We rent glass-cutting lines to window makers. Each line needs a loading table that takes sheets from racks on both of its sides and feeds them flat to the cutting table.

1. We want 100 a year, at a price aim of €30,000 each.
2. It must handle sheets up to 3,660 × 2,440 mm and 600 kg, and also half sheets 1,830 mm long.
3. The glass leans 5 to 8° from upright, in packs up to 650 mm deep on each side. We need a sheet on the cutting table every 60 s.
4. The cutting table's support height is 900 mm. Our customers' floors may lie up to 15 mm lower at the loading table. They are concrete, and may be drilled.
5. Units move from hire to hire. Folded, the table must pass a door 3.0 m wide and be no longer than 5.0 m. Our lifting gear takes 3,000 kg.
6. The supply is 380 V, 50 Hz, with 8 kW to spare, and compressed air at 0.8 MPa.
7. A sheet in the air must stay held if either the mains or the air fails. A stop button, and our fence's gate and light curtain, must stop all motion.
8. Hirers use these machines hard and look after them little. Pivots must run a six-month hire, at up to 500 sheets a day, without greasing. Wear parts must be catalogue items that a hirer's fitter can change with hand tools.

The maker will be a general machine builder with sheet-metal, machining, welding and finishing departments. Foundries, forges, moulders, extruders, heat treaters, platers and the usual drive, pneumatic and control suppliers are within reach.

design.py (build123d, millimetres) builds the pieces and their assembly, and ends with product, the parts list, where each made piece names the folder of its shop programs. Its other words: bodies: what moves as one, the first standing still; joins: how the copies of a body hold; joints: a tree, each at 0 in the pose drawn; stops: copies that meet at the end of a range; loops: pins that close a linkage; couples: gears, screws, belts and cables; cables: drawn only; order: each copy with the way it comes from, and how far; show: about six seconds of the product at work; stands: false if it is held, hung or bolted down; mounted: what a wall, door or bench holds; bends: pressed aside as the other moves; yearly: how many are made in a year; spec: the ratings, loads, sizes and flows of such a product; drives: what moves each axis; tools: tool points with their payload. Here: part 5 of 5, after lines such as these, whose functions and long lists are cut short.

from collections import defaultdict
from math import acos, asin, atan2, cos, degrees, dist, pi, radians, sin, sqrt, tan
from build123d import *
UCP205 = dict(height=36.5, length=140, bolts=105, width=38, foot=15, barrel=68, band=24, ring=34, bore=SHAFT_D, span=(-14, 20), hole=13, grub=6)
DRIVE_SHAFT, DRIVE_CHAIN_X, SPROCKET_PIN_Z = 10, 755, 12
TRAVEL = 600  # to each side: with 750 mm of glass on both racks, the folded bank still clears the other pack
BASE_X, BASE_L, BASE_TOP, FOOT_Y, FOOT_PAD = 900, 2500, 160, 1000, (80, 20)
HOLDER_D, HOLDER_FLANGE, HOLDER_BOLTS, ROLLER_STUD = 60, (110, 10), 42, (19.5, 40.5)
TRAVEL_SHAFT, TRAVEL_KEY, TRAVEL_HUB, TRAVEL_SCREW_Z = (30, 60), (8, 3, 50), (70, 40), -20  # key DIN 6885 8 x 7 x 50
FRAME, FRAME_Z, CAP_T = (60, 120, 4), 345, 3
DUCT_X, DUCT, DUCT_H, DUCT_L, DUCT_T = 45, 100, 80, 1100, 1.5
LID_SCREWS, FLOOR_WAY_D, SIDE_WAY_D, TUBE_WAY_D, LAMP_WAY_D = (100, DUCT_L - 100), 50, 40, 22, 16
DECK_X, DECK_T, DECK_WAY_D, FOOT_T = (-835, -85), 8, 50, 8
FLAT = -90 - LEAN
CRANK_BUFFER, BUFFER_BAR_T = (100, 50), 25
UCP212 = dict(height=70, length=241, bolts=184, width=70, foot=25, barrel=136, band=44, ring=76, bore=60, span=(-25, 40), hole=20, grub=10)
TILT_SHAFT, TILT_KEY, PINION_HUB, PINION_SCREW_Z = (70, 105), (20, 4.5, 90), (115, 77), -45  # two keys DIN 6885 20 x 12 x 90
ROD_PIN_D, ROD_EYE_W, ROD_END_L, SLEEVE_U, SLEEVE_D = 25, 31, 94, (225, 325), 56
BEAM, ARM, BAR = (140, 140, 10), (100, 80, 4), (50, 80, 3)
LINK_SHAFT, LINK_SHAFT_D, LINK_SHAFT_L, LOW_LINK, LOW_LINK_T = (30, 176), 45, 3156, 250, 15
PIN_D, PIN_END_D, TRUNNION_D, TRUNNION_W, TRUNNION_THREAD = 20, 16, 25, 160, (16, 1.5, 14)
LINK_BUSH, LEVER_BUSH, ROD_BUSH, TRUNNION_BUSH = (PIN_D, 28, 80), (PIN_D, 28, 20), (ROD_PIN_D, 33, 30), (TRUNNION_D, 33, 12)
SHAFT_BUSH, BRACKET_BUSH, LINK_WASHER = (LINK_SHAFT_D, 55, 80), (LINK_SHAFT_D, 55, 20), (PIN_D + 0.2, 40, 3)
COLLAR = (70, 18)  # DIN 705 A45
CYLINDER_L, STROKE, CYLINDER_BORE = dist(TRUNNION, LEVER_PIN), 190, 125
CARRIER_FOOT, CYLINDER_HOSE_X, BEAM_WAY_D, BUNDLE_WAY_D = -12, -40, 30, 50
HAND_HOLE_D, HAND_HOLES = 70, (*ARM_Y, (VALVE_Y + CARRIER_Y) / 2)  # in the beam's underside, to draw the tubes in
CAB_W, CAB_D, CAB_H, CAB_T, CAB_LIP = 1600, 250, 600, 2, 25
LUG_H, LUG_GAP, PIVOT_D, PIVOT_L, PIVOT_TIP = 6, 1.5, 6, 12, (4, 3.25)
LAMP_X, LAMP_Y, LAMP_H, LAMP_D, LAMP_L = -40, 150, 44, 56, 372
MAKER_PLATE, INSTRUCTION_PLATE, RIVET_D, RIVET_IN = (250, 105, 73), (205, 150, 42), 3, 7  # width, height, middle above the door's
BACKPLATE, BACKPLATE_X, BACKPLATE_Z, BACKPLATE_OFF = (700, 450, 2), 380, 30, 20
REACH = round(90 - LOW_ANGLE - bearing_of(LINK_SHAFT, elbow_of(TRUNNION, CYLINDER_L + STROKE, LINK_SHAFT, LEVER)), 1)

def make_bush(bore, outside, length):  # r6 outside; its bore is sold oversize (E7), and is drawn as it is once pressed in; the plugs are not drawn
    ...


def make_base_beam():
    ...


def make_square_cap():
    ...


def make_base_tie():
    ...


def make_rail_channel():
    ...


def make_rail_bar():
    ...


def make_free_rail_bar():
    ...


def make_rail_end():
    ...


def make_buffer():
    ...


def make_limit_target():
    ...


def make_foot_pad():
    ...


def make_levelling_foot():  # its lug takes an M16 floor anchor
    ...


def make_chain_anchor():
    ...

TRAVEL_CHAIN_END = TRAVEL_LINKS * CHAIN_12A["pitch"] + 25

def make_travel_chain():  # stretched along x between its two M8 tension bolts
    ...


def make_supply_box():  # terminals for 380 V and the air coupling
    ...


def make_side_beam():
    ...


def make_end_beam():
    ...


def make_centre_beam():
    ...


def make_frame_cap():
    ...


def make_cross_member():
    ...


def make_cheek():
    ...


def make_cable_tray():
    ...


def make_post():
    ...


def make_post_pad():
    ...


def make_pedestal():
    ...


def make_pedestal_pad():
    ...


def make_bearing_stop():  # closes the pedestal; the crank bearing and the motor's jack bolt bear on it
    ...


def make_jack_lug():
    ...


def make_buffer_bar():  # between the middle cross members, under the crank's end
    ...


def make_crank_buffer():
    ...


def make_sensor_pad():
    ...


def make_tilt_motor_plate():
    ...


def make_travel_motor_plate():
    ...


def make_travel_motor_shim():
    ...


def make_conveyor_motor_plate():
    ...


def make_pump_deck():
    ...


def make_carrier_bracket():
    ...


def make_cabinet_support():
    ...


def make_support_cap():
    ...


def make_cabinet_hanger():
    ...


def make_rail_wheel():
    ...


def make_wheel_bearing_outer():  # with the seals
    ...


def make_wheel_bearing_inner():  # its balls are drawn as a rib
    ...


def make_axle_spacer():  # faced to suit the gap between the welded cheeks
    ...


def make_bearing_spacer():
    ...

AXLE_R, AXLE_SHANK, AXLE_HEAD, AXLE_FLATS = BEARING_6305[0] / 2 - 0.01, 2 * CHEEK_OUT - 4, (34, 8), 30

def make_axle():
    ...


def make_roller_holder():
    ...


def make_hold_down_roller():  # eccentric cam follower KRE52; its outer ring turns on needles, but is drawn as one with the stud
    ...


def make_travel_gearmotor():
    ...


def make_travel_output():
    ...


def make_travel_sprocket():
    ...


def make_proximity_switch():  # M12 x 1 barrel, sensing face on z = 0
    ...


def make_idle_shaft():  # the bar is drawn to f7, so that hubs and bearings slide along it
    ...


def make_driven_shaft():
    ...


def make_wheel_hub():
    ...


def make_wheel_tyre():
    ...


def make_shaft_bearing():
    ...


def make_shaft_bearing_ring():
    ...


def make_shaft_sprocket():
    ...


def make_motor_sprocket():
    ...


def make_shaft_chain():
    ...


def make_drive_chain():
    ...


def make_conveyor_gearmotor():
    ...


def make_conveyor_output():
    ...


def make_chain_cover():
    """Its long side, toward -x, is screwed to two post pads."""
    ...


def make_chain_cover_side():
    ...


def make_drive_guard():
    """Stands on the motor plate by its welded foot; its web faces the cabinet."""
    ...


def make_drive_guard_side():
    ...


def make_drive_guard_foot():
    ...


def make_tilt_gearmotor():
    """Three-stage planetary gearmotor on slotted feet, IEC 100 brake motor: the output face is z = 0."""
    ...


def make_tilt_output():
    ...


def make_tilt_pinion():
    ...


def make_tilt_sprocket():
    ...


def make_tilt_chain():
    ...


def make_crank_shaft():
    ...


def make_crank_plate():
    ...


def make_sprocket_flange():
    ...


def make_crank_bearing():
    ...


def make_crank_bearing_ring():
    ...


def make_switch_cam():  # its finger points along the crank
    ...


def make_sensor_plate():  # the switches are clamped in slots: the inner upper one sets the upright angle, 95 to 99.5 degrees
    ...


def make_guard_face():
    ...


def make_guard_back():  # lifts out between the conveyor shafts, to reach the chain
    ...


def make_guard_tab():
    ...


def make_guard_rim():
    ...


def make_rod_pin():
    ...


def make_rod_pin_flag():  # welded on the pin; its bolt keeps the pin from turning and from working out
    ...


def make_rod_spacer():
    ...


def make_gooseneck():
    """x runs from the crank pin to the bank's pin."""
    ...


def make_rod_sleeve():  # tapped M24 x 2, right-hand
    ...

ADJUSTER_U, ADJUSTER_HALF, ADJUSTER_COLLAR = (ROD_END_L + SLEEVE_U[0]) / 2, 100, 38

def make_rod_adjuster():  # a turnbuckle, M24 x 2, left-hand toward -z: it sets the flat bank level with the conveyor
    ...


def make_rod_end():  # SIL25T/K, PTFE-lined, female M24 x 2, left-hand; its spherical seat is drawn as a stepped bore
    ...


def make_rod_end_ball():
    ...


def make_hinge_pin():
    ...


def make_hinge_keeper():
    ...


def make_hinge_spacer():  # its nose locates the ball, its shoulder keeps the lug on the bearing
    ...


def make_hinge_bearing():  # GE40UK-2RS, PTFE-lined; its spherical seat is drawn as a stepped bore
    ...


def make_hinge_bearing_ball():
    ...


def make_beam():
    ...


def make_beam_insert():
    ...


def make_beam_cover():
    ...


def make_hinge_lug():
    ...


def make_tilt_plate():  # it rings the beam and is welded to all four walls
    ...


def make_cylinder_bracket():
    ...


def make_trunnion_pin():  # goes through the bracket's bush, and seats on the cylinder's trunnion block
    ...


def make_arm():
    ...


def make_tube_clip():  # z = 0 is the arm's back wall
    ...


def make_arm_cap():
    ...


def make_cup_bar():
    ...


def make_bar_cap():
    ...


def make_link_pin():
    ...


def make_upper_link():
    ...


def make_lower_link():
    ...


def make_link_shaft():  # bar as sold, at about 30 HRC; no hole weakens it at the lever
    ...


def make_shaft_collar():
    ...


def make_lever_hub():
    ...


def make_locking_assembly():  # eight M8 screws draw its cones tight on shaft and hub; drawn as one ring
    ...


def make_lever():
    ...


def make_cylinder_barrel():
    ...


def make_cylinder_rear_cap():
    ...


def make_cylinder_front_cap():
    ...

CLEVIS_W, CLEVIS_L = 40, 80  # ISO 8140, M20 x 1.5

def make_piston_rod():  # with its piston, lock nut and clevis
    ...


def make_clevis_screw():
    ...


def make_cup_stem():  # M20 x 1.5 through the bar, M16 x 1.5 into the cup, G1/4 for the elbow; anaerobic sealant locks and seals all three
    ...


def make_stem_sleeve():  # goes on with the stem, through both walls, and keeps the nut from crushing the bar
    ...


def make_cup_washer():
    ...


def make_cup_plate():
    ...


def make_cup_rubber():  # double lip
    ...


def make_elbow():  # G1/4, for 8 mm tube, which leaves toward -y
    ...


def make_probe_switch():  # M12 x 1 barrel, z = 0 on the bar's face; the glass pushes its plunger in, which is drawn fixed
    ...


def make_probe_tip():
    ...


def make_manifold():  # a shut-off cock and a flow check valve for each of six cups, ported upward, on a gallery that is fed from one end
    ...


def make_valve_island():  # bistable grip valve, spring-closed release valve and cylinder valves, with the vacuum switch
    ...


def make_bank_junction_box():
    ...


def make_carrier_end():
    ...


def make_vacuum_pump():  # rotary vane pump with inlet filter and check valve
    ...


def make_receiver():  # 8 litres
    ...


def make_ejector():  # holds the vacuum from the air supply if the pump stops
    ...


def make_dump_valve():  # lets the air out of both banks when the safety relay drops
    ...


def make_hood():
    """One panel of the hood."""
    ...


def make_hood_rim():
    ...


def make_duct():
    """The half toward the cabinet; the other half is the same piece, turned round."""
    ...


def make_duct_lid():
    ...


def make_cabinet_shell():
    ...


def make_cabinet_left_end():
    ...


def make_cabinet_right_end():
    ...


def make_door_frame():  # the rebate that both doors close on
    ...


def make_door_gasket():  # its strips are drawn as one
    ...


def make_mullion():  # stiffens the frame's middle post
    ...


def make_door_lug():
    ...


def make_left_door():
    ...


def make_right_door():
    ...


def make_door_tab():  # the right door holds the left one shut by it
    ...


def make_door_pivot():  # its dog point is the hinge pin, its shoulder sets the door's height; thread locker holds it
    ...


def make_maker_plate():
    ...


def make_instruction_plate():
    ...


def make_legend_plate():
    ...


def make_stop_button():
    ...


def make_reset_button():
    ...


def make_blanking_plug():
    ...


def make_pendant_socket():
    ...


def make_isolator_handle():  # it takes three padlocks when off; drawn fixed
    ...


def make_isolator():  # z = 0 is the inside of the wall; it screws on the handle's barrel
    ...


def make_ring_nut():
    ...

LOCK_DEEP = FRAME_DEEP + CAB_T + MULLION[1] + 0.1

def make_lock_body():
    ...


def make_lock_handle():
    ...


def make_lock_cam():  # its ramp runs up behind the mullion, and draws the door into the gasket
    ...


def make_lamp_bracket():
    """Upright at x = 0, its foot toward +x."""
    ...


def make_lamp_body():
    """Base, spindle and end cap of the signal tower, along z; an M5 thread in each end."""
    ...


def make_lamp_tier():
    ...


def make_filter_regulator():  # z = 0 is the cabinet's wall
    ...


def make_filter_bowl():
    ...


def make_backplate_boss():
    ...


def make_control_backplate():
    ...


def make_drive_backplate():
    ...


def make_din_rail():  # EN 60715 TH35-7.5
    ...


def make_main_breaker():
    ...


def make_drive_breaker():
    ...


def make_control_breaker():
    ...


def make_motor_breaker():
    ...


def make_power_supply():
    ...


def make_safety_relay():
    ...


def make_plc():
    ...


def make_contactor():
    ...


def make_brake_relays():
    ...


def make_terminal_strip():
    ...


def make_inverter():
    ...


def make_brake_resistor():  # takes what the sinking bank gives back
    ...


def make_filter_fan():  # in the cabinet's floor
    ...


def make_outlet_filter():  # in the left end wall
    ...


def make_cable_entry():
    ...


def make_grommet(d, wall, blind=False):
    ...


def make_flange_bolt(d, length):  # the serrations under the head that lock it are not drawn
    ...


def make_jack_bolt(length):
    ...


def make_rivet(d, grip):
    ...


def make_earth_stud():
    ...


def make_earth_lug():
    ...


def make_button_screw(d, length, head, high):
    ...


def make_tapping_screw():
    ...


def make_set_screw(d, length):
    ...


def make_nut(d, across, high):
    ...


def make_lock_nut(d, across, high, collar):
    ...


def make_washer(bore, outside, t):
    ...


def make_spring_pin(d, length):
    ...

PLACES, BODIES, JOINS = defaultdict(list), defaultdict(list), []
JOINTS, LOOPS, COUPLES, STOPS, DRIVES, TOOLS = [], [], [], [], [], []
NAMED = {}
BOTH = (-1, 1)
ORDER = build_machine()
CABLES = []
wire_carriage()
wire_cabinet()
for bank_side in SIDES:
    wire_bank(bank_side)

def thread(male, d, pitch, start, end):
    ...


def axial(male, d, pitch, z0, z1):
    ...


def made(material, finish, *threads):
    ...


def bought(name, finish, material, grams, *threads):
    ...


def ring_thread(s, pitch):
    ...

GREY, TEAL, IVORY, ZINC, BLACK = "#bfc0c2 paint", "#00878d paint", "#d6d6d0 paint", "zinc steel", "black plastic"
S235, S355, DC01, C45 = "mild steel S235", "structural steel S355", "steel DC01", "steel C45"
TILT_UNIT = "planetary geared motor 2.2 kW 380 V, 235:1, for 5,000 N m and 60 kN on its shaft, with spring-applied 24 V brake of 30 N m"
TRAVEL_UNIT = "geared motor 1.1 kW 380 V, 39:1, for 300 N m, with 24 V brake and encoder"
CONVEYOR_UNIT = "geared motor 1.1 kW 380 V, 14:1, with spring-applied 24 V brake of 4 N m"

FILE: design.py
CYLINDER_UNIT = f"compact air cylinder {CYLINDER_BORE} x {STROKE} with centre trunnion, clevis, two pilot check valves and two reed switches"
CUP_UNIT, PROBE_UNIT = "double-lip suction cup 200 mm with filter, M16 x 1.5", "spring-plunger probe switch M12 x 1, 30 mm travel, rubber tip, 24 V"
LAMP_UNIT, LOCK_UNIT = "signal tower 56 mm, three tiers, LED 24 V 3 W", "cabinet quarter-turn lock with lever handle, key cylinder and detent"
FILTER_UNIT = "air filter regulator G3/8 with gauge"
ROD_END_UNIT, HINGE_UNIT = "maintenance-free rod end bearing SIL25T/K", "maintenance-free spherical plain bearing GE40UK-2RS"
PANEL_THREAD = axial(True, 22, 1, 0, -12)

PIECES = {
    **{name: made(S235, GREY) for name in (
        "Base beam", "Base tie", "Square cap", "Cable tray", "Sensor pad", "Jack lug", "Rail end", "Limit target", "Chain anchor", "Side beam", "End beam", "Centre beam", "Cross member",
        "Frame cap", "Post", "Post pad", "Pedestal", "Pedestal pad", "Tilt motor plate", "Travel motor plate", "Conveyor motor plate", "Pump deck", "Carrier bracket",
        "Cabinet hanger", "Cabinet support", "Support cap", "Sensor plate", "Beam insert", "Beam cover", "Arm cap", "Hinge keeper", "Rod pin flag")},
    **{name: made(S355, GREY) for name in (
        "Rail channel", "Rail bar", "Free rail bar", "Bearing stop", "Buffer bar", "Cheek", "Beam", "Arm", "Hinge lug", "Tilt plate", "Cylinder bracket", "Upper link", "Lower link", "Lever", "Lever hub", "Crank shaft", "Crank plate",
        "Sprocket flange", "Gooseneck", "Hinge pin")},
    "Link shaft": made("alloy steel 42CrMo4", GREY),
    **{name: made(C45, GREY) for name in ("Link pin", "Rod pin")},
    **{name: made(DC01, TEAL) for name in ("Chain cover", "Chain cover side", "Drive guard", "Drive guard side", "Guard face", "Guard back", "Guard rim", "Hood", "Hood rim")},
    **{name: made(DC01, IVORY) for name in (
        "Cabinet shell", "Cabinet left end", "Cabinet right end", "Door frame", "Left door", "Right door", "Door tab", "Lamp bracket", "Duct", "Duct lid")},
    **{name: made(S235, IVORY) for name in ("Mullion", "Door lug")},
    **{name: made(S235, ZINC) for name in ("Axle spacer", "Bearing spacer", "Hinge spacer", "Rod spacer", "Stem sleeve", "Roller holder", "Switch cam", "Cup washer", "Lock cam", "Travel motor shim")},
    **{name: made("galvanised steel DX51D", ZINC) for name in ("Control backplate", "Drive backplate")},
    **{name: made("stainless steel 304", "stainless steel") for name in ("Maker plate", "Instruction plate")},
    **{name: made(C45, "chrome") for name in ("Idle shaft", "Driven shaft")},
    **{name: made(S355, TEAL) for name in ("Cup bar", "Drive guard foot")},
    **{name: made(S235, TEAL) for name in ("Bar cap", "Guard tab")},
    "Rail wheel": made(C45, "blackened steel"),
    "Foot pad": made(S235, GREY, axial(False, 20, 2.5, 0, FOOT_PAD[1])),
    "Axle": made(C45, ZINC, axial(True, 20, 2.5, AXLE_SHANK + 4, AXLE_SHANK + 34)),
    "Rod sleeve": made(S355, GREY, axial(False, 24, 2, 0, 50)),
    "Rod adjuster": made(C45, ZINC, *[axial(True, 24, 2, e * (ADJUSTER_COLLAR + 5), e * ADJUSTER_HALF) for e in BOTH]),
    "Cup stem": made("free-cutting steel 11SMnPb30", "chrome"),
    "Wheel hub": made("aluminium 6061-T6", "#c4161c anodised aluminium"),
    "Wheel tyre": made("TPU", "#cf1820 plastic"),
    **{name: bought(f"self-lubricating bronze bush {d} x {outside} x {length}", "bronze", "brass", round(0.006 * (outside**2 - d**2) * length))
       for name, (d, outside, length) in (("Link bush", LINK_BUSH), ("Lever bush", LEVER_BUSH), ("Rod bush", ROD_BUSH), ("Trunnion bush", TRUNNION_BUSH), ("Shaft bush", SHAFT_BUSH), ("Bracket bush", BRACKET_BUSH))},
    "Link washer": bought("self-lubricating bronze thrust washer 20 x 40 x 3", "bronze", "brass", 22),
    "Shaft collar": bought("set collar DIN 705 A45", GREY, "steel", 310, thread(False, 10, 1.5, (0, COLLAR[0] / 2, COLLAR[1] / 2), (0, LINK_SHAFT_D / 2, COLLAR[1] / 2))),
    "Locking assembly": bought("keyless shaft clamp (locking assembly) 45 x 75, 3,200 N m", "steel", "steel", 1300),
    "Trunnion pin": bought("screw-in trunnion pin 25 mm, M16 x 1.5, with thread locker", "blackened steel", "steel", 60, axial(True, *TRUNNION_THREAD[:2], 0, -TRUNNION_THREAD[2])),
    "Crank buffer": bought("rubber buffer 100 x 50, M16", "black rubber", "rubber", 700, axial(True, 16, 2, 0, -BUFFER_BAR_T)),
    "Tube clip": bought("self-adhesive tube clip, three times 8 mm and once 5 mm", BLACK, "PA6", 8),
    "Levelling foot": bought("bolt-down levelling foot M20", ZINC, "steel", 1100, axial(True, 20, 2.5, 26, 85)),

    "Buffer": bought("rubber buffer 40 x 40, M8", "black rubber", "rubber", 80, axial(True, 8, 1.25, 0, -12)),
    "Travel chain": bought("self-lubricating roller chain 12A-1 with two M8 tension bolts", "blackened steel", "steel", 2100,
                           *[thread(True, 8, 1.25, (e * TRAVEL_CHAIN_END, 0, 0), (e * (TRAVEL_CHAIN_END + 38), 0, 0)) for e in BOTH]),
    "Supply box": bought("terminal box 380 V 32 A, IP54, with air coupling", "grey plastic", "PC", 600),
    "Wheel bearing outer": bought("deep-groove ball bearing 6305-2RS", "steel", "steel", 130),
    "Wheel bearing inner": bought("deep-groove ball bearing 6305-2RS", "steel", "steel", 100),
    "Hold-down roller": bought("eccentric cam follower KRE52", "steel", "steel", 460, axial(True, 20, 1.5, -ROLLER_STUD[0], -ROLLER_STUD[1])),
    "Proximity switch": bought("inductive proximity switch M12, 4 mm range, 24 V, with thread-locking adhesive", "chrome", "brass", 40, axial(True, 12, 1, 0, 45)),
    "Travel gearmotor": bought(TRAVEL_UNIT, "#5c6165 paint", "cast iron", 31000),
    "Travel output": bought(TRAVEL_UNIT, "steel", "steel", 670),
    "Travel sprocket": bought("sprocket 12A-1, 23 teeth, bore 30 with keyway", "blackened steel", "steel", 1900,
                              thread(False, 8, 1.25, (0, -TRAVEL_HUB[0] / 2, TRAVEL_SCREW_Z), (0, -TRAVEL_SHAFT[0] / 2, TRAVEL_SCREW_Z))),
    "Conveyor gearmotor": bought(CONVEYOR_UNIT, "#5c6165 paint", "cast iron", 28000),
    "Conveyor output": bought(CONVEYOR_UNIT, "steel", "steel", 430),
    "Motor sprocket": bought("sprocket 08B-1, 14 teeth, bore 25 with keyway", "blackened steel", "steel", 200, thread(False, 6, 1, (0, -19, SPROCKET_PIN_Z), (0, -12.5, SPROCKET_PIN_Z))),
    "Shaft sprocket": bought("sprocket 08B-1, 13 teeth, bore 25 with pin hole", "blackened steel", "steel", 180),
    "Shaft chain": bought("self-lubricating roller chain 08B-1, 66 links", "blackened steel", "steel", 590),
    "Drive chain": bought("self-lubricating roller chain 08B-1, 74 links", "blackened steel", "steel", 660),
    "Shaft bearing": bought("pillow block bearing UCP205", "#d9d9d4 paint", "cast iron", 680),
    "Shaft bearing ring": bought("pillow block bearing UCP205", "steel", "steel", 120, ring_thread(UCP205, 1)),
    "Crank bearing": bought("pillow block bearing UCP212", "#5c6165 paint", "cast iron", 4000),
    "Crank bearing ring": bought("pillow block bearing UCP212", "steel", "steel", 900, ring_thread(UCP212, 1.5)),
    "Tilt gearmotor": bought(TILT_UNIT, "#5c6165 paint", "cast iron", 108000),
    "Tilt output": bought(TILT_UNIT, "steel", "steel", 6300),
    "Tilt pinion": bought("sprocket 20A-2, 15 teeth, hardened, bore 70 with two keyways", "blackened steel", "steel", 7000,
                          thread(False, 10, 1.5, (PINION_HUB[0] / 2, 0, PINION_SCREW_Z), (TILT_SHAFT[0] / 2, 0, PINION_SCREW_Z))),
    "Tilt sprocket": bought("plate sprocket 20A-2, 36 teeth, bore 80", "blackened steel", "steel", 23000),
    "Tilt chain": bought("roller chain 20A-2, 48 links, with a press-fit connecting link", "blackened steel", "steel", 11900),
    "Rod end": bought(ROD_END_UNIT, ZINC, "steel", 600, thread(False, 24, 2, (ROD_END_L, 0, 0), (ROD_END_L - 48, 0, 0))),
    "Rod end ball": bought(ROD_END_UNIT, "steel", "steel", 150),
    "Hinge bearing": bought(HINGE_UNIT, "blackened steel", "steel", 180),
    "Hinge bearing ball": bought(HINGE_UNIT, "blackened steel", "steel", 140),
    "Cylinder barrel": bought(CYLINDER_UNIT, "aluminium", "aluminium", 4500,
                              *[thread(False, *TRUNNION_THREAD[:2], (0, e * TRUNNION_W / 2, 0), (0, e * (TRUNNION_W / 2 - TRUNNION_THREAD[2] - 1), 0)) for e in BOTH]),
    "Cylinder rear cap": bought(CYLINDER_UNIT, "black paint", "aluminium", 1400),
    "Cylinder front cap": bought(CYLINDER_UNIT, "black paint", "aluminium", 1600),
    "Piston rod": bought(CYLINDER_UNIT, "#a59c78 zinc steel", "steel", 4000),
    "Clevis screw": bought("shoulder screw 20 x 40, M16", "blackened steel", "steel", 210, axial(True, 16, 2, -CLEVIS_W, -CLEVIS_W - 22)),
    "Cup plate": bought(CUP_UNIT, "aluminium", "aluminium", 300, axial(False, 16, 1.5, 0, 20)),
    "Cup rubber": bought(CUP_UNIT, "black rubber", "rubber NBR", 650),
    "Elbow": bought("push-in swivel elbow G1/4 for 8 mm tube", "chrome", "brass", 30, axial(True, 13.16, 1.337, 0, -8)),
    "Probe switch": bought(PROBE_UNIT, "chrome", "brass", 150, axial(True, 12, 1, 0, -BAR[0] - 8)),
    "Probe tip": bought(PROBE_UNIT, "black rubber", "rubber", 30),
    "Manifold": bought("vacuum manifold with six G1/4 ball valves, each with a flow check valve", "brass", "brass", 1400),
    "Valve island": bought("bottom-ported valve island 24 V 8 W with vacuum switch and detented double-solenoid grip valve", "dark grey plastic", "aluminium", 1100),
    "Bank junction box": bought("sensor junction box 24 V, IP65", GREY, "aluminium", 450),
    "Carrier end": bought("cable carrier end bracket", BLACK, "PA6-GF30", 70),
    "Vacuum pump": bought("rotary vane vacuum pump 380 V 0.75 kW, 25 m3/h, with filter and check valve", "black paint", "cast iron", 26000),
    "Receiver": bought("vacuum receiver 8 l", "black paint", "steel", 5500),
    "Ejector": bought("vacuum ejector with check valve and through port", BLACK, "aluminium", 350),
    "Dump valve": bought("two-channel safety exhaust valve G3/8, 24 V 4 W, monitored", "dark grey plastic", "aluminium", 900),
    "Filter regulator": bought(FILTER_UNIT, BLACK, "aluminium", 480),
    "Filter bowl": bought(FILTER_UNIT, "#d2d2d2 plastic", "PC", 120),
    "Pendant socket": bought("panel socket 22 mm for the operator's console, 24 V", "blue plastic", "PA6", 30, PANEL_THREAD),
    "Isolator handle": bought("padlockable rotary handle 22 mm for the isolator", "red plastic", "PA6", 70, PANEL_THREAD),
    "Isolator": bought("main switch disconnector 380 V 40 A, four poles, with shrouded terminals", "light grey plastic", "PA6", 260, axial(False, 22, 1, 0, 12)),
    "Door gasket": bought("self-adhesive EPDM foam strip 20 x 20", "black rubber", "foam", 250),
    "Stop button": bought("emergency stop button 22 mm, two NC contacts", "red plastic", "PC", 60, PANEL_THREAD),
    "Reset button": bought("push button 22 mm, 24 V", "yellow plastic", "PC", 40, PANEL_THREAD),
    "Blanking plug": bought("blanking plug 22 mm", "light grey plastic", "PA6", 8, PANEL_THREAD),
    "Legend plate": bought("legend plate 22 mm", BLACK, "ABS", 2),
    "Ring nut": bought("ring nut M22 x 1", BLACK, "PA6", 3, axial(False, 22, 1, 0, 6)),
    "Lock body": bought(LOCK_UNIT, "chrome", "zinc", 260, axial(True, 22, 1, 0, -LOCK_DEEP)),
    "Lock handle": bought(LOCK_UNIT, "chrome", "zinc", 130, axial(False, 5, 0.8, -LOCK_DEEP - 3, 9 - LOCK_DEEP)),
    "Door pivot": bought("dog-point set screw ISO 4028 M6 x 12", ZINC, "steel", 2, axial(True, PIVOT_D, 1, 0, PIVOT_TIP[1] - PIVOT_L)),
    "Lamp body": bought(LAMP_UNIT, "#dcdcc8 plastic", "ABS", 300, axial(False, 5, 0.8, 0, 10), axial(False, 5, 0.8, LAMP_L, LAMP_L - 10)),
    "Lamp red": bought(LAMP_UNIT, "#e6203c plastic", "PC", 40),
    "Lamp amber": bought(LAMP_UNIT, "#f59a14 plastic", "PC", 40),
    "Lamp green": bought(LAMP_UNIT, "#0aa578 plastic", "PC", 40),
    "Backplate boss": bought("flanged weld boss M6 x 20", "steel", "mild steel S235", 36, axial(False, 6, 1, 0, BACKPLATE_OFF)),
    "DIN rail": bought("DIN rail TH35-7.5", ZINC, "steel", 210),
    "Main breaker": bought("main circuit breaker 380 V 32 A, four poles, DIN rail clip", "light grey plastic", "PA6", 480),
    "Drive breaker": bought("circuit breaker 380 V 20 A, three poles, DIN rail clip", "light grey plastic", "PA6", 360),
    "Control breaker": bought("circuit breaker 6 A, two poles, DIN rail clip", "light grey plastic", "PA6", 240),
    "Motor breaker": bought("motor protection breaker 380 V 2.5 A, DIN rail clip", "light grey plastic", "PA6", 280),
    "Power supply": bought("power supply 24 V 10 A, DIN rail clip", "aluminium", "aluminium", 1000),
    "Safety relay": bought("configurable two-channel safety relay 24 V, 12 inputs and 6 outputs, DIN rail clip", "yellow plastic", "PA6", 350),
    "PLC": bought("PLC 24 V, 36 inputs and 24 outputs, DIN rail clip", "dark grey plastic", "ABS", 900),
    "Contactor": bought("contactor 380 V 25 A with 24 V coil, DIN rail clip", "light grey plastic", "PA6", 400),
    "Brake relays": bought("relay module for four brakes, 24 V, DIN rail clip", "green plastic", "PA6", 200),
    "Terminal strip": bought("terminal strip with earth terminals, DIN rail clip", "grey plastic", "PA6", 450),
    "Inverter": bought("inverter 380 V 2.2 kW with safe torque off", "dark grey plastic", "ABS", 1700),
    "Brake resistor": bought("braking resistor 100 ohm 300 W in aluminium case, with thermal switch", "aluminium", "aluminium", 650),
    "Filter fan": bought("filter fan 24 V 5 W, 55 m3/h, with finger guards", "light grey plastic", "ABS", 450),
    "Outlet filter": bought("outlet grille with filter mat, IP54", "light grey plastic", "ABS", 160),
    "Cable entry": bought("cable entry plate with 24 membrane grommets and strain relief", BLACK, "PA6", 120),
    **{f"Spring pin {d}x{length}": bought(f"spring pin ISO 8752 {d} x {length}", "blackened steel", "spring steel", round(0.004 * d * d * length)) for d, length in ((6, 36), (8, 70))},
    **{f"Bolt M{d}x{length}": bought(f"serrated flange bolt DIN 6921 M{d} x {length}, 8.8", ZINC, "steel", round(0.006 * d * d * (length + 2 * d)), axial(True, d, pitch, 0, -length))
       for d, pitch, lengths in ((8, 1.25, (16,)), (10, 1.5, (16, 20, 25, 30)), (16, 2, (35, 40, 45))) for length in lengths},
    "Long jack bolt": {"bought": "ISO4017 M16x60"},
    "Short jack bolt": {"bought": "ISO4017 M16x35"},
    "Rivet": {"bought": "RIVET 3x3"},
    **{f"Screw {size}": {"bought": f"ISO7380 {size}"} for size in ("M5x8", "M6x12", "M6x20")},
    **{f"Set screw {size}": {"bought": f"ISO4026 {size}"} for size in ("M6x6", "M8x16", "M10x12")},
    **{f"Grommet {d}": bought(f"cable grommet for a {d} mm hole", "black rubber", "rubber EPDM", round(0.1 * d, 1)) for d in (FLOOR_WAY_D, SIDE_WAY_D, TUBE_WAY_D, LAMP_WAY_D)},
    "Deck grommet": bought(f"cable grommet for a {DECK_WAY_D} mm hole in {DECK_T} mm plate", "black rubber", "rubber EPDM", 9),
    "Beam grommet": bought(f"cable grommet for a {BEAM_WAY_D} mm hole in {BEAM[2]} mm plate", "black rubber", "rubber EPDM", 4),
    "Bundle grommet": bought(f"cable grommet for a {BUNDLE_WAY_D} mm hole in {BEAM[2]} mm plate", "black rubber", "rubber EPDM", 8),
    "Hand hole plug": bought(f"blind grommet for a {HAND_HOLE_D} mm hole in {BEAM[2]} mm plate", "black rubber", "rubber EPDM", 18),
    "Earth stud": bought("flanged earthing weld stud M6 x 12, masked from paint", "copper", "mild steel S235", 3, axial(True, 6, 1, 1, 12)),
    "Earth lug": bought("crimp ring terminal M6", "brass", "brass", 2),
    "Tapping screw": {"bought": "TAPPING 4.2x9.5"},
    "Lock nut M6": {"bought": "ISO7040 M6"},
    "Lock nut M8": {"bought": "ISO7040 M8"},
    "Thin nut M12": {"bought": "ISO4035 M12x1"},
    "Thin nut M16": {"bought": "ISO4035 M16"},
    "Nut M16": {"bought": "ISO7040 M16"},
    "Lock nut M20": {"bought": "ISO7040 M20"},
    "Thin nut M20": {"bought": "ISO4035 M20"},
    "Thin nut M20 fine": {"bought": "ISO4035 M20x1.5"},
    "Thin nut M24": {"bought": "ISO4035 M24x2"},
    "Left-hand nut M24": bought("thin nut M24 x 2, left-hand", ZINC, "steel", 60, axial(False, 24, 2, 0, 12)),
    "Washer M20": {"bought": "ISO7089 M20"},
}
for piece, entry in PIECES.items():
    if "bought" not in entry:
        entry["folder"] = piece.lower().replace(" ", "_")


def pose(seconds, travel, tilt_a, reach_a, tilt_b, reach_b, conveyor=0):
    return {"move": {"travel": travel, "tilt A": tilt_a, "reach A": reach_a, "tilt B": tilt_b, "reach B": reach_b, "conveyor": conveyor}, "seconds": seconds}


def copies(name, piece):
    return [place * piece for place in PLACES[name]]


if __name__ == "__main__":
    assembly = Compound(children=[
        *copies("Base tie", make_base_tie()),  # Base tie
        *copies("Base beam", make_base_beam()),  # Base beam
        *copies("Square cap", make_square_cap()),  # Square cap
        *copies("Foot pad", make_foot_pad()),  # Foot pad
        *copies("Rail channel", make_rail_channel()),  # Rail channel
        *copies("Free rail bar", make_free_rail_bar()),  # Free rail bar
        *copies("Rail end", make_rail_end()),  # Rail end
        *copies("Rail bar", make_rail_bar()),  # Rail bar
        *copies("Limit target", make_limit_target()),  # Limit target
        *copies("Chain anchor", make_chain_anchor()),  # Chain anchor
        *copies("Buffer", make_buffer()),  # Buffer
        *copies("Thin nut M20", make_nut(20, 30, 10)),  # Thin nut M20
        *copies("Levelling foot", make_levelling_foot()),  # Levelling foot
        *copies("Travel chain", make_travel_chain()),  # Travel chain
        *copies("Lock nut M8", make_lock_nut(8, 13, 6.8, 2.4)),  # Lock nut M8
        *copies("Supply box", make_supply_box()),  # Supply box
        *copies("Screw M6x12", make_button_screw(6, 12, 10.5, 3.3)),  # Screw M6x12
        *copies("Earth stud", make_earth_stud()),  # Earth stud
        *copies("Earth lug", make_earth_lug()),  # Earth lug
        *copies("Lock nut M6", make_lock_nut(6, 10, 5.2, 1.8)),  # Lock nut M6
        *copies("Cross member", make_cross_member()),  # Cross member
        *copies("Side beam", make_side_beam()),  # Side beam
        *copies("Cheek", make_cheek()),  # Cheek
        *copies("Centre beam", make_centre_beam()),  # Centre beam
        *copies("Post", make_post()),  # Post
        *copies("Post pad", make_post_pad()),  # Post pad
        *copies("Cable tray", make_cable_tray()),  # Cable tray
        *copies("End beam", make_end_beam()),  # End beam
        *copies("Frame cap", make_frame_cap()),  # Frame cap
        *copies("Pedestal", make_pedestal()),  # Pedestal
        *copies("Pedestal pad", make_pedestal_pad()),  # Pedestal pad
        *copies("Bearing stop", make_bearing_stop()),  # Bearing stop
        *copies("Sensor pad", make_sensor_pad()),  # Sensor pad
        *copies("Buffer bar", make_buffer_bar()),  # Buffer bar
        *copies("Tilt motor plate", make_tilt_motor_plate()),  # Tilt motor plate
        *copies("Jack lug", make_jack_lug()),  # Jack lug
        *copies("Carrier bracket", make_carrier_bracket()),  # Carrier bracket
        *copies("Travel motor plate", make_travel_motor_plate()),  # Travel motor plate
        *copies("Conveyor motor plate", make_conveyor_motor_plate()),  # Conveyor motor plate
        *copies("Pump deck", make_pump_deck()),  # Pump deck
        *copies("Cabinet hanger", make_cabinet_hanger()),  # Cabinet hanger
        *copies("Cabinet support", make_cabinet_support()),  # Cabinet support
        *copies("Support cap", make_support_cap()),  # Support cap
        *copies("Rail wheel", make_rail_wheel()),  # Rail wheel
        *copies("Wheel bearing outer", make_wheel_bearing_outer()),  # Wheel bearing outer
        *copies("Wheel bearing inner", make_wheel_bearing_inner()),  # Wheel bearing inner
        *copies("Bearing spacer", make_bearing_spacer()),  # Bearing spacer
        *copies("Axle spacer", make_axle_spacer()),  # Axle spacer
        *copies("Axle", make_axle()),  # Axle
        *copies("Washer M20", make_washer(21, 37, 3)),  # Washer M20
        *copies("Lock nut M20", make_lock_nut(20, 30, 18, 6)),  # Lock nut M20
        *copies("Thin nut M12", make_nut(12, 18, 6)),  # Thin nut M12
        *copies("Proximity switch", make_proximity_switch()),  # Proximity switch
        *copies("Carrier end", make_carrier_end()),  # Carrier end
        *copies("Travel gearmotor", make_travel_gearmotor()),  # Travel gearmotor
        *copies("Travel output", make_travel_output()),  # Travel output
        *copies("Travel sprocket", make_travel_sprocket()),  # Travel sprocket
        *copies("Set screw M8x16", make_set_screw(8, 16)),  # Set screw M8x16
        *copies("Travel motor shim", make_travel_motor_shim()),  # Travel motor shim
        *copies("Bolt M10x30", make_flange_bolt(10, 30)),  # Bolt M10x30
        *copies("Bolt M10x25", make_flange_bolt(10, 25)),  # Bolt M10x25
        *copies("Roller holder", make_roller_holder()),  # Roller holder
        *copies("Hold-down roller", make_hold_down_roller()),  # Hold-down roller
        *copies("Thin nut M20 fine", make_nut(20, 30, 10)),  # Thin nut M20 fine
        *copies("Bolt M10x20", make_flange_bolt(10, 20)),  # Bolt M10x20
        *copies("Deck grommet", make_grommet(DECK_WAY_D, DECK_T)),  # Deck grommet
        *copies("Vacuum pump", make_vacuum_pump()),  # Vacuum pump
        *copies("Bolt M8x16", make_flange_bolt(8, 16)),  # Bolt M8x16
        *copies("Receiver", make_receiver()),  # Receiver
        *copies("Ejector", make_ejector()),  # Ejector
        *copies("Dump valve", make_dump_valve()),  # Dump valve
        *copies("Hood", make_hood()),  # Hood
        *copies("Hood rim", make_hood_rim()),  # Hood rim
        *copies("Duct", make_duct()),  # Duct
        *copies("Grommet 50", make_grommet(FLOOR_WAY_D, DUCT_T)),  # Grommet 50
        *copies("Grommet 40", make_grommet(SIDE_WAY_D, DUCT_T)),  # Grommet 40
        *copies("Duct lid", make_duct_lid()),  # Duct lid
        *copies("Tapping screw", make_tapping_screw()),  # Tapping screw
        *copies("Crank buffer", make_crank_buffer()),  # Crank buffer
        *copies("Crank shaft", make_crank_shaft()),  # Crank shaft
        *copies("Crank plate", make_crank_plate()),  # Crank plate
        *copies("Sprocket flange", make_sprocket_flange()),  # Sprocket flange
        *copies("Tilt sprocket", make_tilt_sprocket()),  # Tilt sprocket
        *copies("Bolt M16x40", make_flange_bolt(16, 40)),  # Bolt M16x40
        *copies("Crank bearing", make_crank_bearing()),  # Crank bearing
        *copies("Crank bearing ring", make_crank_bearing_ring()),  # Crank bearing ring
        *copies("Set screw M10x12", make_set_screw(10, 12)),  # Set screw M10x12
        *copies("Switch cam", make_switch_cam()),  # Switch cam
        *copies("Bolt M16x45", make_flange_bolt(16, 45)),  # Bolt M16x45
        *copies("Sensor plate", make_sensor_plate()),  # Sensor plate
        *copies("Thin nut M16", make_nut(16, 24, 8)),  # Thin nut M16
        *copies("Long jack bolt", make_jack_bolt(60)),  # Long jack bolt
        *copies("Short jack bolt", make_jack_bolt(35)),  # Short jack bolt
        *copies("Tilt gearmotor", make_tilt_gearmotor()),  # Tilt gearmotor
        *copies("Tilt output", make_tilt_output()),  # Tilt output
        *copies("Tilt pinion", make_tilt_pinion()),  # Tilt pinion
        *copies("Bolt M16x35", make_flange_bolt(16, 35)),  # Bolt M16x35
        *copies("Tilt chain", make_tilt_chain()),  # Tilt chain
        *copies("Guard face", make_guard_face()),  # Guard face
        *copies("Guard rim", make_guard_rim()),  # Guard rim
        *copies("Guard tab", make_guard_tab()),  # Guard tab
        *copies("Guard back", make_guard_back()),  # Guard back
        *copies("Beam", make_beam()),  # Beam
        *copies("Beam insert", make_beam_insert()),  # Beam insert
        *copies("Hinge lug", make_hinge_lug()),  # Hinge lug
        *copies("Tilt plate", make_tilt_plate()),  # Tilt plate
        *copies("Cylinder bracket", make_cylinder_bracket()),  # Cylinder bracket
        *copies("Arm", make_arm()),  # Arm
        *copies("Arm cap", make_arm_cap()),  # Arm cap
        *copies("Shaft bush", make_bush(*SHAFT_BUSH)),  # Shaft bush
        *copies("Link bush", make_bush(*LINK_BUSH)),  # Link bush
        *copies("Bracket bush", make_bush(*BRACKET_BUSH)),  # Bracket bush
        *copies("Trunnion bush", make_bush(*TRUNNION_BUSH)),  # Trunnion bush
        *copies("Hinge bearing", make_hinge_bearing()),  # Hinge bearing
        *copies("Hinge bearing ball", make_hinge_bearing_ball()),  # Hinge bearing ball
        *copies("Beam grommet", make_grommet(BEAM_WAY_D, BEAM[2])),  # Beam grommet
        *copies("Bundle grommet", make_grommet(BUNDLE_WAY_D, BEAM[2])),  # Bundle grommet
        *copies("Hand hole plug", make_grommet(HAND_HOLE_D, BEAM[2], blind=True)),  # Hand hole plug
        *copies("Tube clip", make_tube_clip()),  # Tube clip
        *copies("Grommet 22", make_grommet(TUBE_WAY_D, CAP_T)),  # Grommet 22
        *copies("Beam cover", make_beam_cover()),  # Beam cover
        *copies("Manifold", make_manifold()),  # Manifold
        *copies("Screw M6x20", make_button_screw(6, 20, 10.5, 3.3)),  # Screw M6x20
        *copies("Valve island", make_valve_island()),  # Valve island
        *copies("Bank junction box", make_bank_junction_box()),  # Bank junction box
        *copies("Cup bar", make_cup_bar()),  # Cup bar
        *copies("Stem sleeve", make_stem_sleeve()),  # Stem sleeve
        *copies("Bar cap", make_bar_cap()),  # Bar cap
        *copies("Cup washer", make_cup_washer()),  # Cup washer
        *copies("Cup stem", make_cup_stem()),  # Cup stem
        *copies("Elbow", make_elbow()),  # Elbow
        *copies("Cup plate", make_cup_plate()),  # Cup plate
        *copies("Cup rubber", make_cup_rubber()),  # Cup rubber
        *copies("Link pin", make_link_pin()),  # Link pin
        *copies("Link washer", make_washer(*LINK_WASHER)),  # Link washer
        *copies("Lower link", make_lower_link()),  # Lower link
        *copies("Upper link", make_upper_link()),  # Upper link
        *copies("Probe switch", make_probe_switch()),  # Probe switch
        *copies("Probe tip", make_probe_tip()),  # Probe tip
        *copies("Lever hub", make_lever_hub()),  # Lever hub
        *copies("Lever", make_lever()),  # Lever
        *copies("Lever bush", make_bush(*LEVER_BUSH)),  # Lever bush
        *copies("Locking assembly", make_locking_assembly()),  # Locking assembly
        *copies("Shaft collar", make_shaft_collar()),  # Shaft collar
        *copies("Link shaft", make_link_shaft()),  # Link shaft
        *copies("Spring pin 8x70", make_spring_pin(8, 70)),  # Spring pin 8x70
        *copies("Cylinder barrel", make_cylinder_barrel()),  # Cylinder barrel
        *copies("Cylinder rear cap", make_cylinder_rear_cap()),  # Cylinder rear cap
        *copies("Cylinder front cap", make_cylinder_front_cap()),  # Cylinder front cap
        *copies("Piston rod", make_piston_rod()),  # Piston rod
        *copies("Trunnion pin", make_trunnion_pin()),  # Trunnion pin
        *copies("Clevis screw", make_clevis_screw()),  # Clevis screw
        *copies("Nut M16", make_lock_nut(16, 24, 14.8, 4.8)),  # Nut M16
        *copies("Hinge spacer", make_hinge_spacer()),  # Hinge spacer
        *copies("Hinge pin", make_hinge_pin()),  # Hinge pin
        *copies("Hinge keeper", make_hinge_keeper()),  # Hinge keeper
        *copies("Bolt M10x16", make_flange_bolt(10, 16)),  # Bolt M10x16
        *copies("Gooseneck", make_gooseneck()),  # Gooseneck
        *copies("Rod sleeve", make_rod_sleeve()),  # Rod sleeve
        *copies("Rod bush", make_bush(*ROD_BUSH)),  # Rod bush
        *copies("Thin nut M24", make_nut(24, 36, 12)),  # Thin nut M24
        *copies("Rod adjuster", make_rod_adjuster()),  # Rod adjuster
        *copies("Left-hand nut M24", make_nut(24, 36, 12)),  # Left-hand nut M24
        *copies("Rod end", make_rod_end()),  # Rod end
        *copies("Rod end ball", make_rod_end_ball()),  # Rod end ball
        *copies("Rod spacer", make_rod_spacer()),  # Rod spacer
        *copies("Rod pin", make_rod_pin()),  # Rod pin
        *copies("Rod pin flag", make_rod_pin_flag()),  # Rod pin flag
        *copies("Conveyor gearmotor", make_conveyor_gearmotor()),  # Conveyor gearmotor
        *copies("Conveyor output", make_conveyor_output()),  # Conveyor output
        *copies("Motor sprocket", make_motor_sprocket()),  # Motor sprocket
        *copies("Set screw M6x6", make_set_screw(6, 6)),  # Set screw M6x6
        *copies("Idle shaft", make_idle_shaft()),  # Idle shaft
        *copies("Wheel hub", make_wheel_hub()),  # Wheel hub
        *copies("Wheel tyre", make_wheel_tyre()),  # Wheel tyre
        *copies("Shaft bearing", make_shaft_bearing()),  # Shaft bearing
        *copies("Shaft bearing ring", make_shaft_bearing_ring()),  # Shaft bearing ring
        *copies("Driven shaft", make_driven_shaft()),  # Driven shaft
        *copies("Shaft sprocket", make_shaft_sprocket()),  # Shaft sprocket
        *copies("Spring pin 6x36", make_spring_pin(6, 36)),  # Spring pin 6x36
        *copies("Shaft chain", make_shaft_chain()),  # Shaft chain
        *copies("Chain cover", make_chain_cover()),  # Chain cover
        *copies("Chain cover side", make_chain_cover_side()),  # Chain cover side
        *copies("Screw M5x8", make_button_screw(5, 8, 9.5, 2.75)),  # Screw M5x8
        *copies("Drive chain", make_drive_chain()),  # Drive chain
        *copies("Drive guard", make_drive_guard()),  # Drive guard
        *copies("Drive guard side", make_drive_guard_side()),  # Drive guard side
        *copies("Drive guard foot", make_drive_guard_foot()),  # Drive guard foot
        *copies("Cabinet shell", make_cabinet_shell()),  # Cabinet shell
        *copies("Door frame", make_door_frame()),  # Door frame
        *copies("Mullion", make_mullion()),  # Mullion
        *copies("Door lug", make_door_lug()),  # Door lug
        *copies("Backplate boss", make_backplate_boss()),  # Backplate boss
        *copies("Cabinet left end", make_cabinet_left_end()),  # Cabinet left end
        *copies("Cabinet right end", make_cabinet_right_end()),  # Cabinet right end
        *copies("Filter fan", make_filter_fan()),  # Filter fan
        *copies("Outlet filter", make_outlet_filter()),  # Outlet filter
        *copies("Isolator handle", make_isolator_handle()),  # Isolator handle
        *copies("Isolator", make_isolator()),  # Isolator
        *copies("Filter regulator", make_filter_regulator()),  # Filter regulator
        *copies("Filter bowl", make_filter_bowl()),  # Filter bowl
        *copies("Pendant socket", make_pendant_socket()),  # Pendant socket
        *copies("Ring nut", make_ring_nut()),  # Ring nut
        *copies("Grommet 16", make_grommet(LAMP_WAY_D, CAB_T)),  # Grommet 16
        *copies("Lamp body", make_lamp_body()),  # Lamp body
        *copies("Lamp red", make_lamp_tier()),  # Lamp red
        *copies("Lamp amber", make_lamp_tier()),  # Lamp amber
        *copies("Lamp green", make_lamp_tier()),  # Lamp green
        *copies("Lamp bracket", make_lamp_bracket()),  # Lamp bracket
        *copies("Control backplate", make_control_backplate()),  # Control backplate
        *copies("DIN rail", make_din_rail()),  # DIN rail
        *copies("Main breaker", make_main_breaker()),  # Main breaker
        *copies("Drive breaker", make_drive_breaker()),  # Drive breaker
        *copies("Motor breaker", make_motor_breaker()),  # Motor breaker
        *copies("Control breaker", make_control_breaker()),  # Control breaker
        *copies("Power supply", make_power_supply()),  # Power supply
        *copies("Safety relay", make_safety_relay()),  # Safety relay
        *copies("PLC", make_plc()),  # PLC
        *copies("Contactor", make_contactor()),  # Contactor
        *copies("Brake relays", make_brake_relays()),  # Brake relays
        *copies("Terminal strip", make_terminal_strip()),  # Terminal strip
        *copies("Drive backplate", make_drive_backplate()),  # Drive backplate
        *copies("Inverter", make_inverter()),  # Inverter
        *copies("Brake resistor", make_brake_resistor()),  # Brake resistor
        *copies("Door gasket", make_door_gasket()),  # Door gasket
        *copies("Left door", make_left_door()),  # Left door
        *copies("Door tab", make_door_tab()),  # Door tab
        *copies("Maker plate", make_maker_plate()),  # Maker plate
        *copies("Rivet", make_rivet(RIVET_D, CAB_T + 1)),  # Rivet
        *copies("Legend plate", make_legend_plate()),  # Legend plate
        *copies("Blanking plug", make_blanking_plug()),  # Blanking plug
        *copies("Stop button", make_stop_button()),  # Stop button
        *copies("Reset button", make_reset_button()),  # Reset button
        *copies("Door pivot", make_door_pivot()),  # Door pivot
        *copies("Right door", make_right_door()),  # Right door
        *copies("Instruction plate", make_instruction_plate()),  # Instruction plate
        *copies("Lock body", make_lock_body()),  # Lock body
        *copies("Lock handle", make_lock_handle()),  # Lock handle
        *copies("Lock cam", make_lock_cam()),  # Lock cam
        *copies("Cable entry", make_cable_entry()),  # Cable entry
    ])

product = {
    "name": "Double-sided glass sheet loading table",
    "yearly": 100,
    "pieces": PIECES,
    "bodies": dict(BODIES),
    "joins": JOINS,
    "joints": JOINTS,
    "loops": LOOPS,
    "couples": COUPLES,
    "stops": STOPS,
    "bends": [["Door gasket-1", "Left door-1"], ["Door gasket-1", "Right door-1"]],  # each door's hinge edge sinks further into the foam as it swings
    "drives": DRIVES,
    "tools": TOOLS,
    "cables": CABLES,
    "order": ORDER,
    "stands": False,  # it is anchored to the floor: a sheet held at the end of the travel would otherwise lift the far feet
    "mounted": NAMED["feet"],
    "show": [
        pose(1.3, TRAVEL, FLAT, 0, 0, REACH),  # A folds away; B puts its bars out and runs up to the glass
        pose(0.5, TRAVEL, FLAT, 0, 0, 0),  # the bars lift the sheet off the pack
        pose(0.6, 0, FLAT, 0, 0, 0),  # the carriage backs away
        pose(1.4, 0, FLAT, 0, FLAT, REACH),  # B tilts down with its bars out, so the sheet clears the wheels
        pose(0.5, 0, FLAT, 0, FLAT, 0),  # the bars set it down, and the cups sink under the wheels
        pose(0.8, 0, FLAT, 0, FLAT, 0, 720),  # the sheet leaves
        pose(1.3, -TRAVEL, 0, REACH, FLAT, 0, 720),  # A takes its turn
    ],
    "spec": {"grams": 2500000, "volts": 380, "watts": 8000},
}
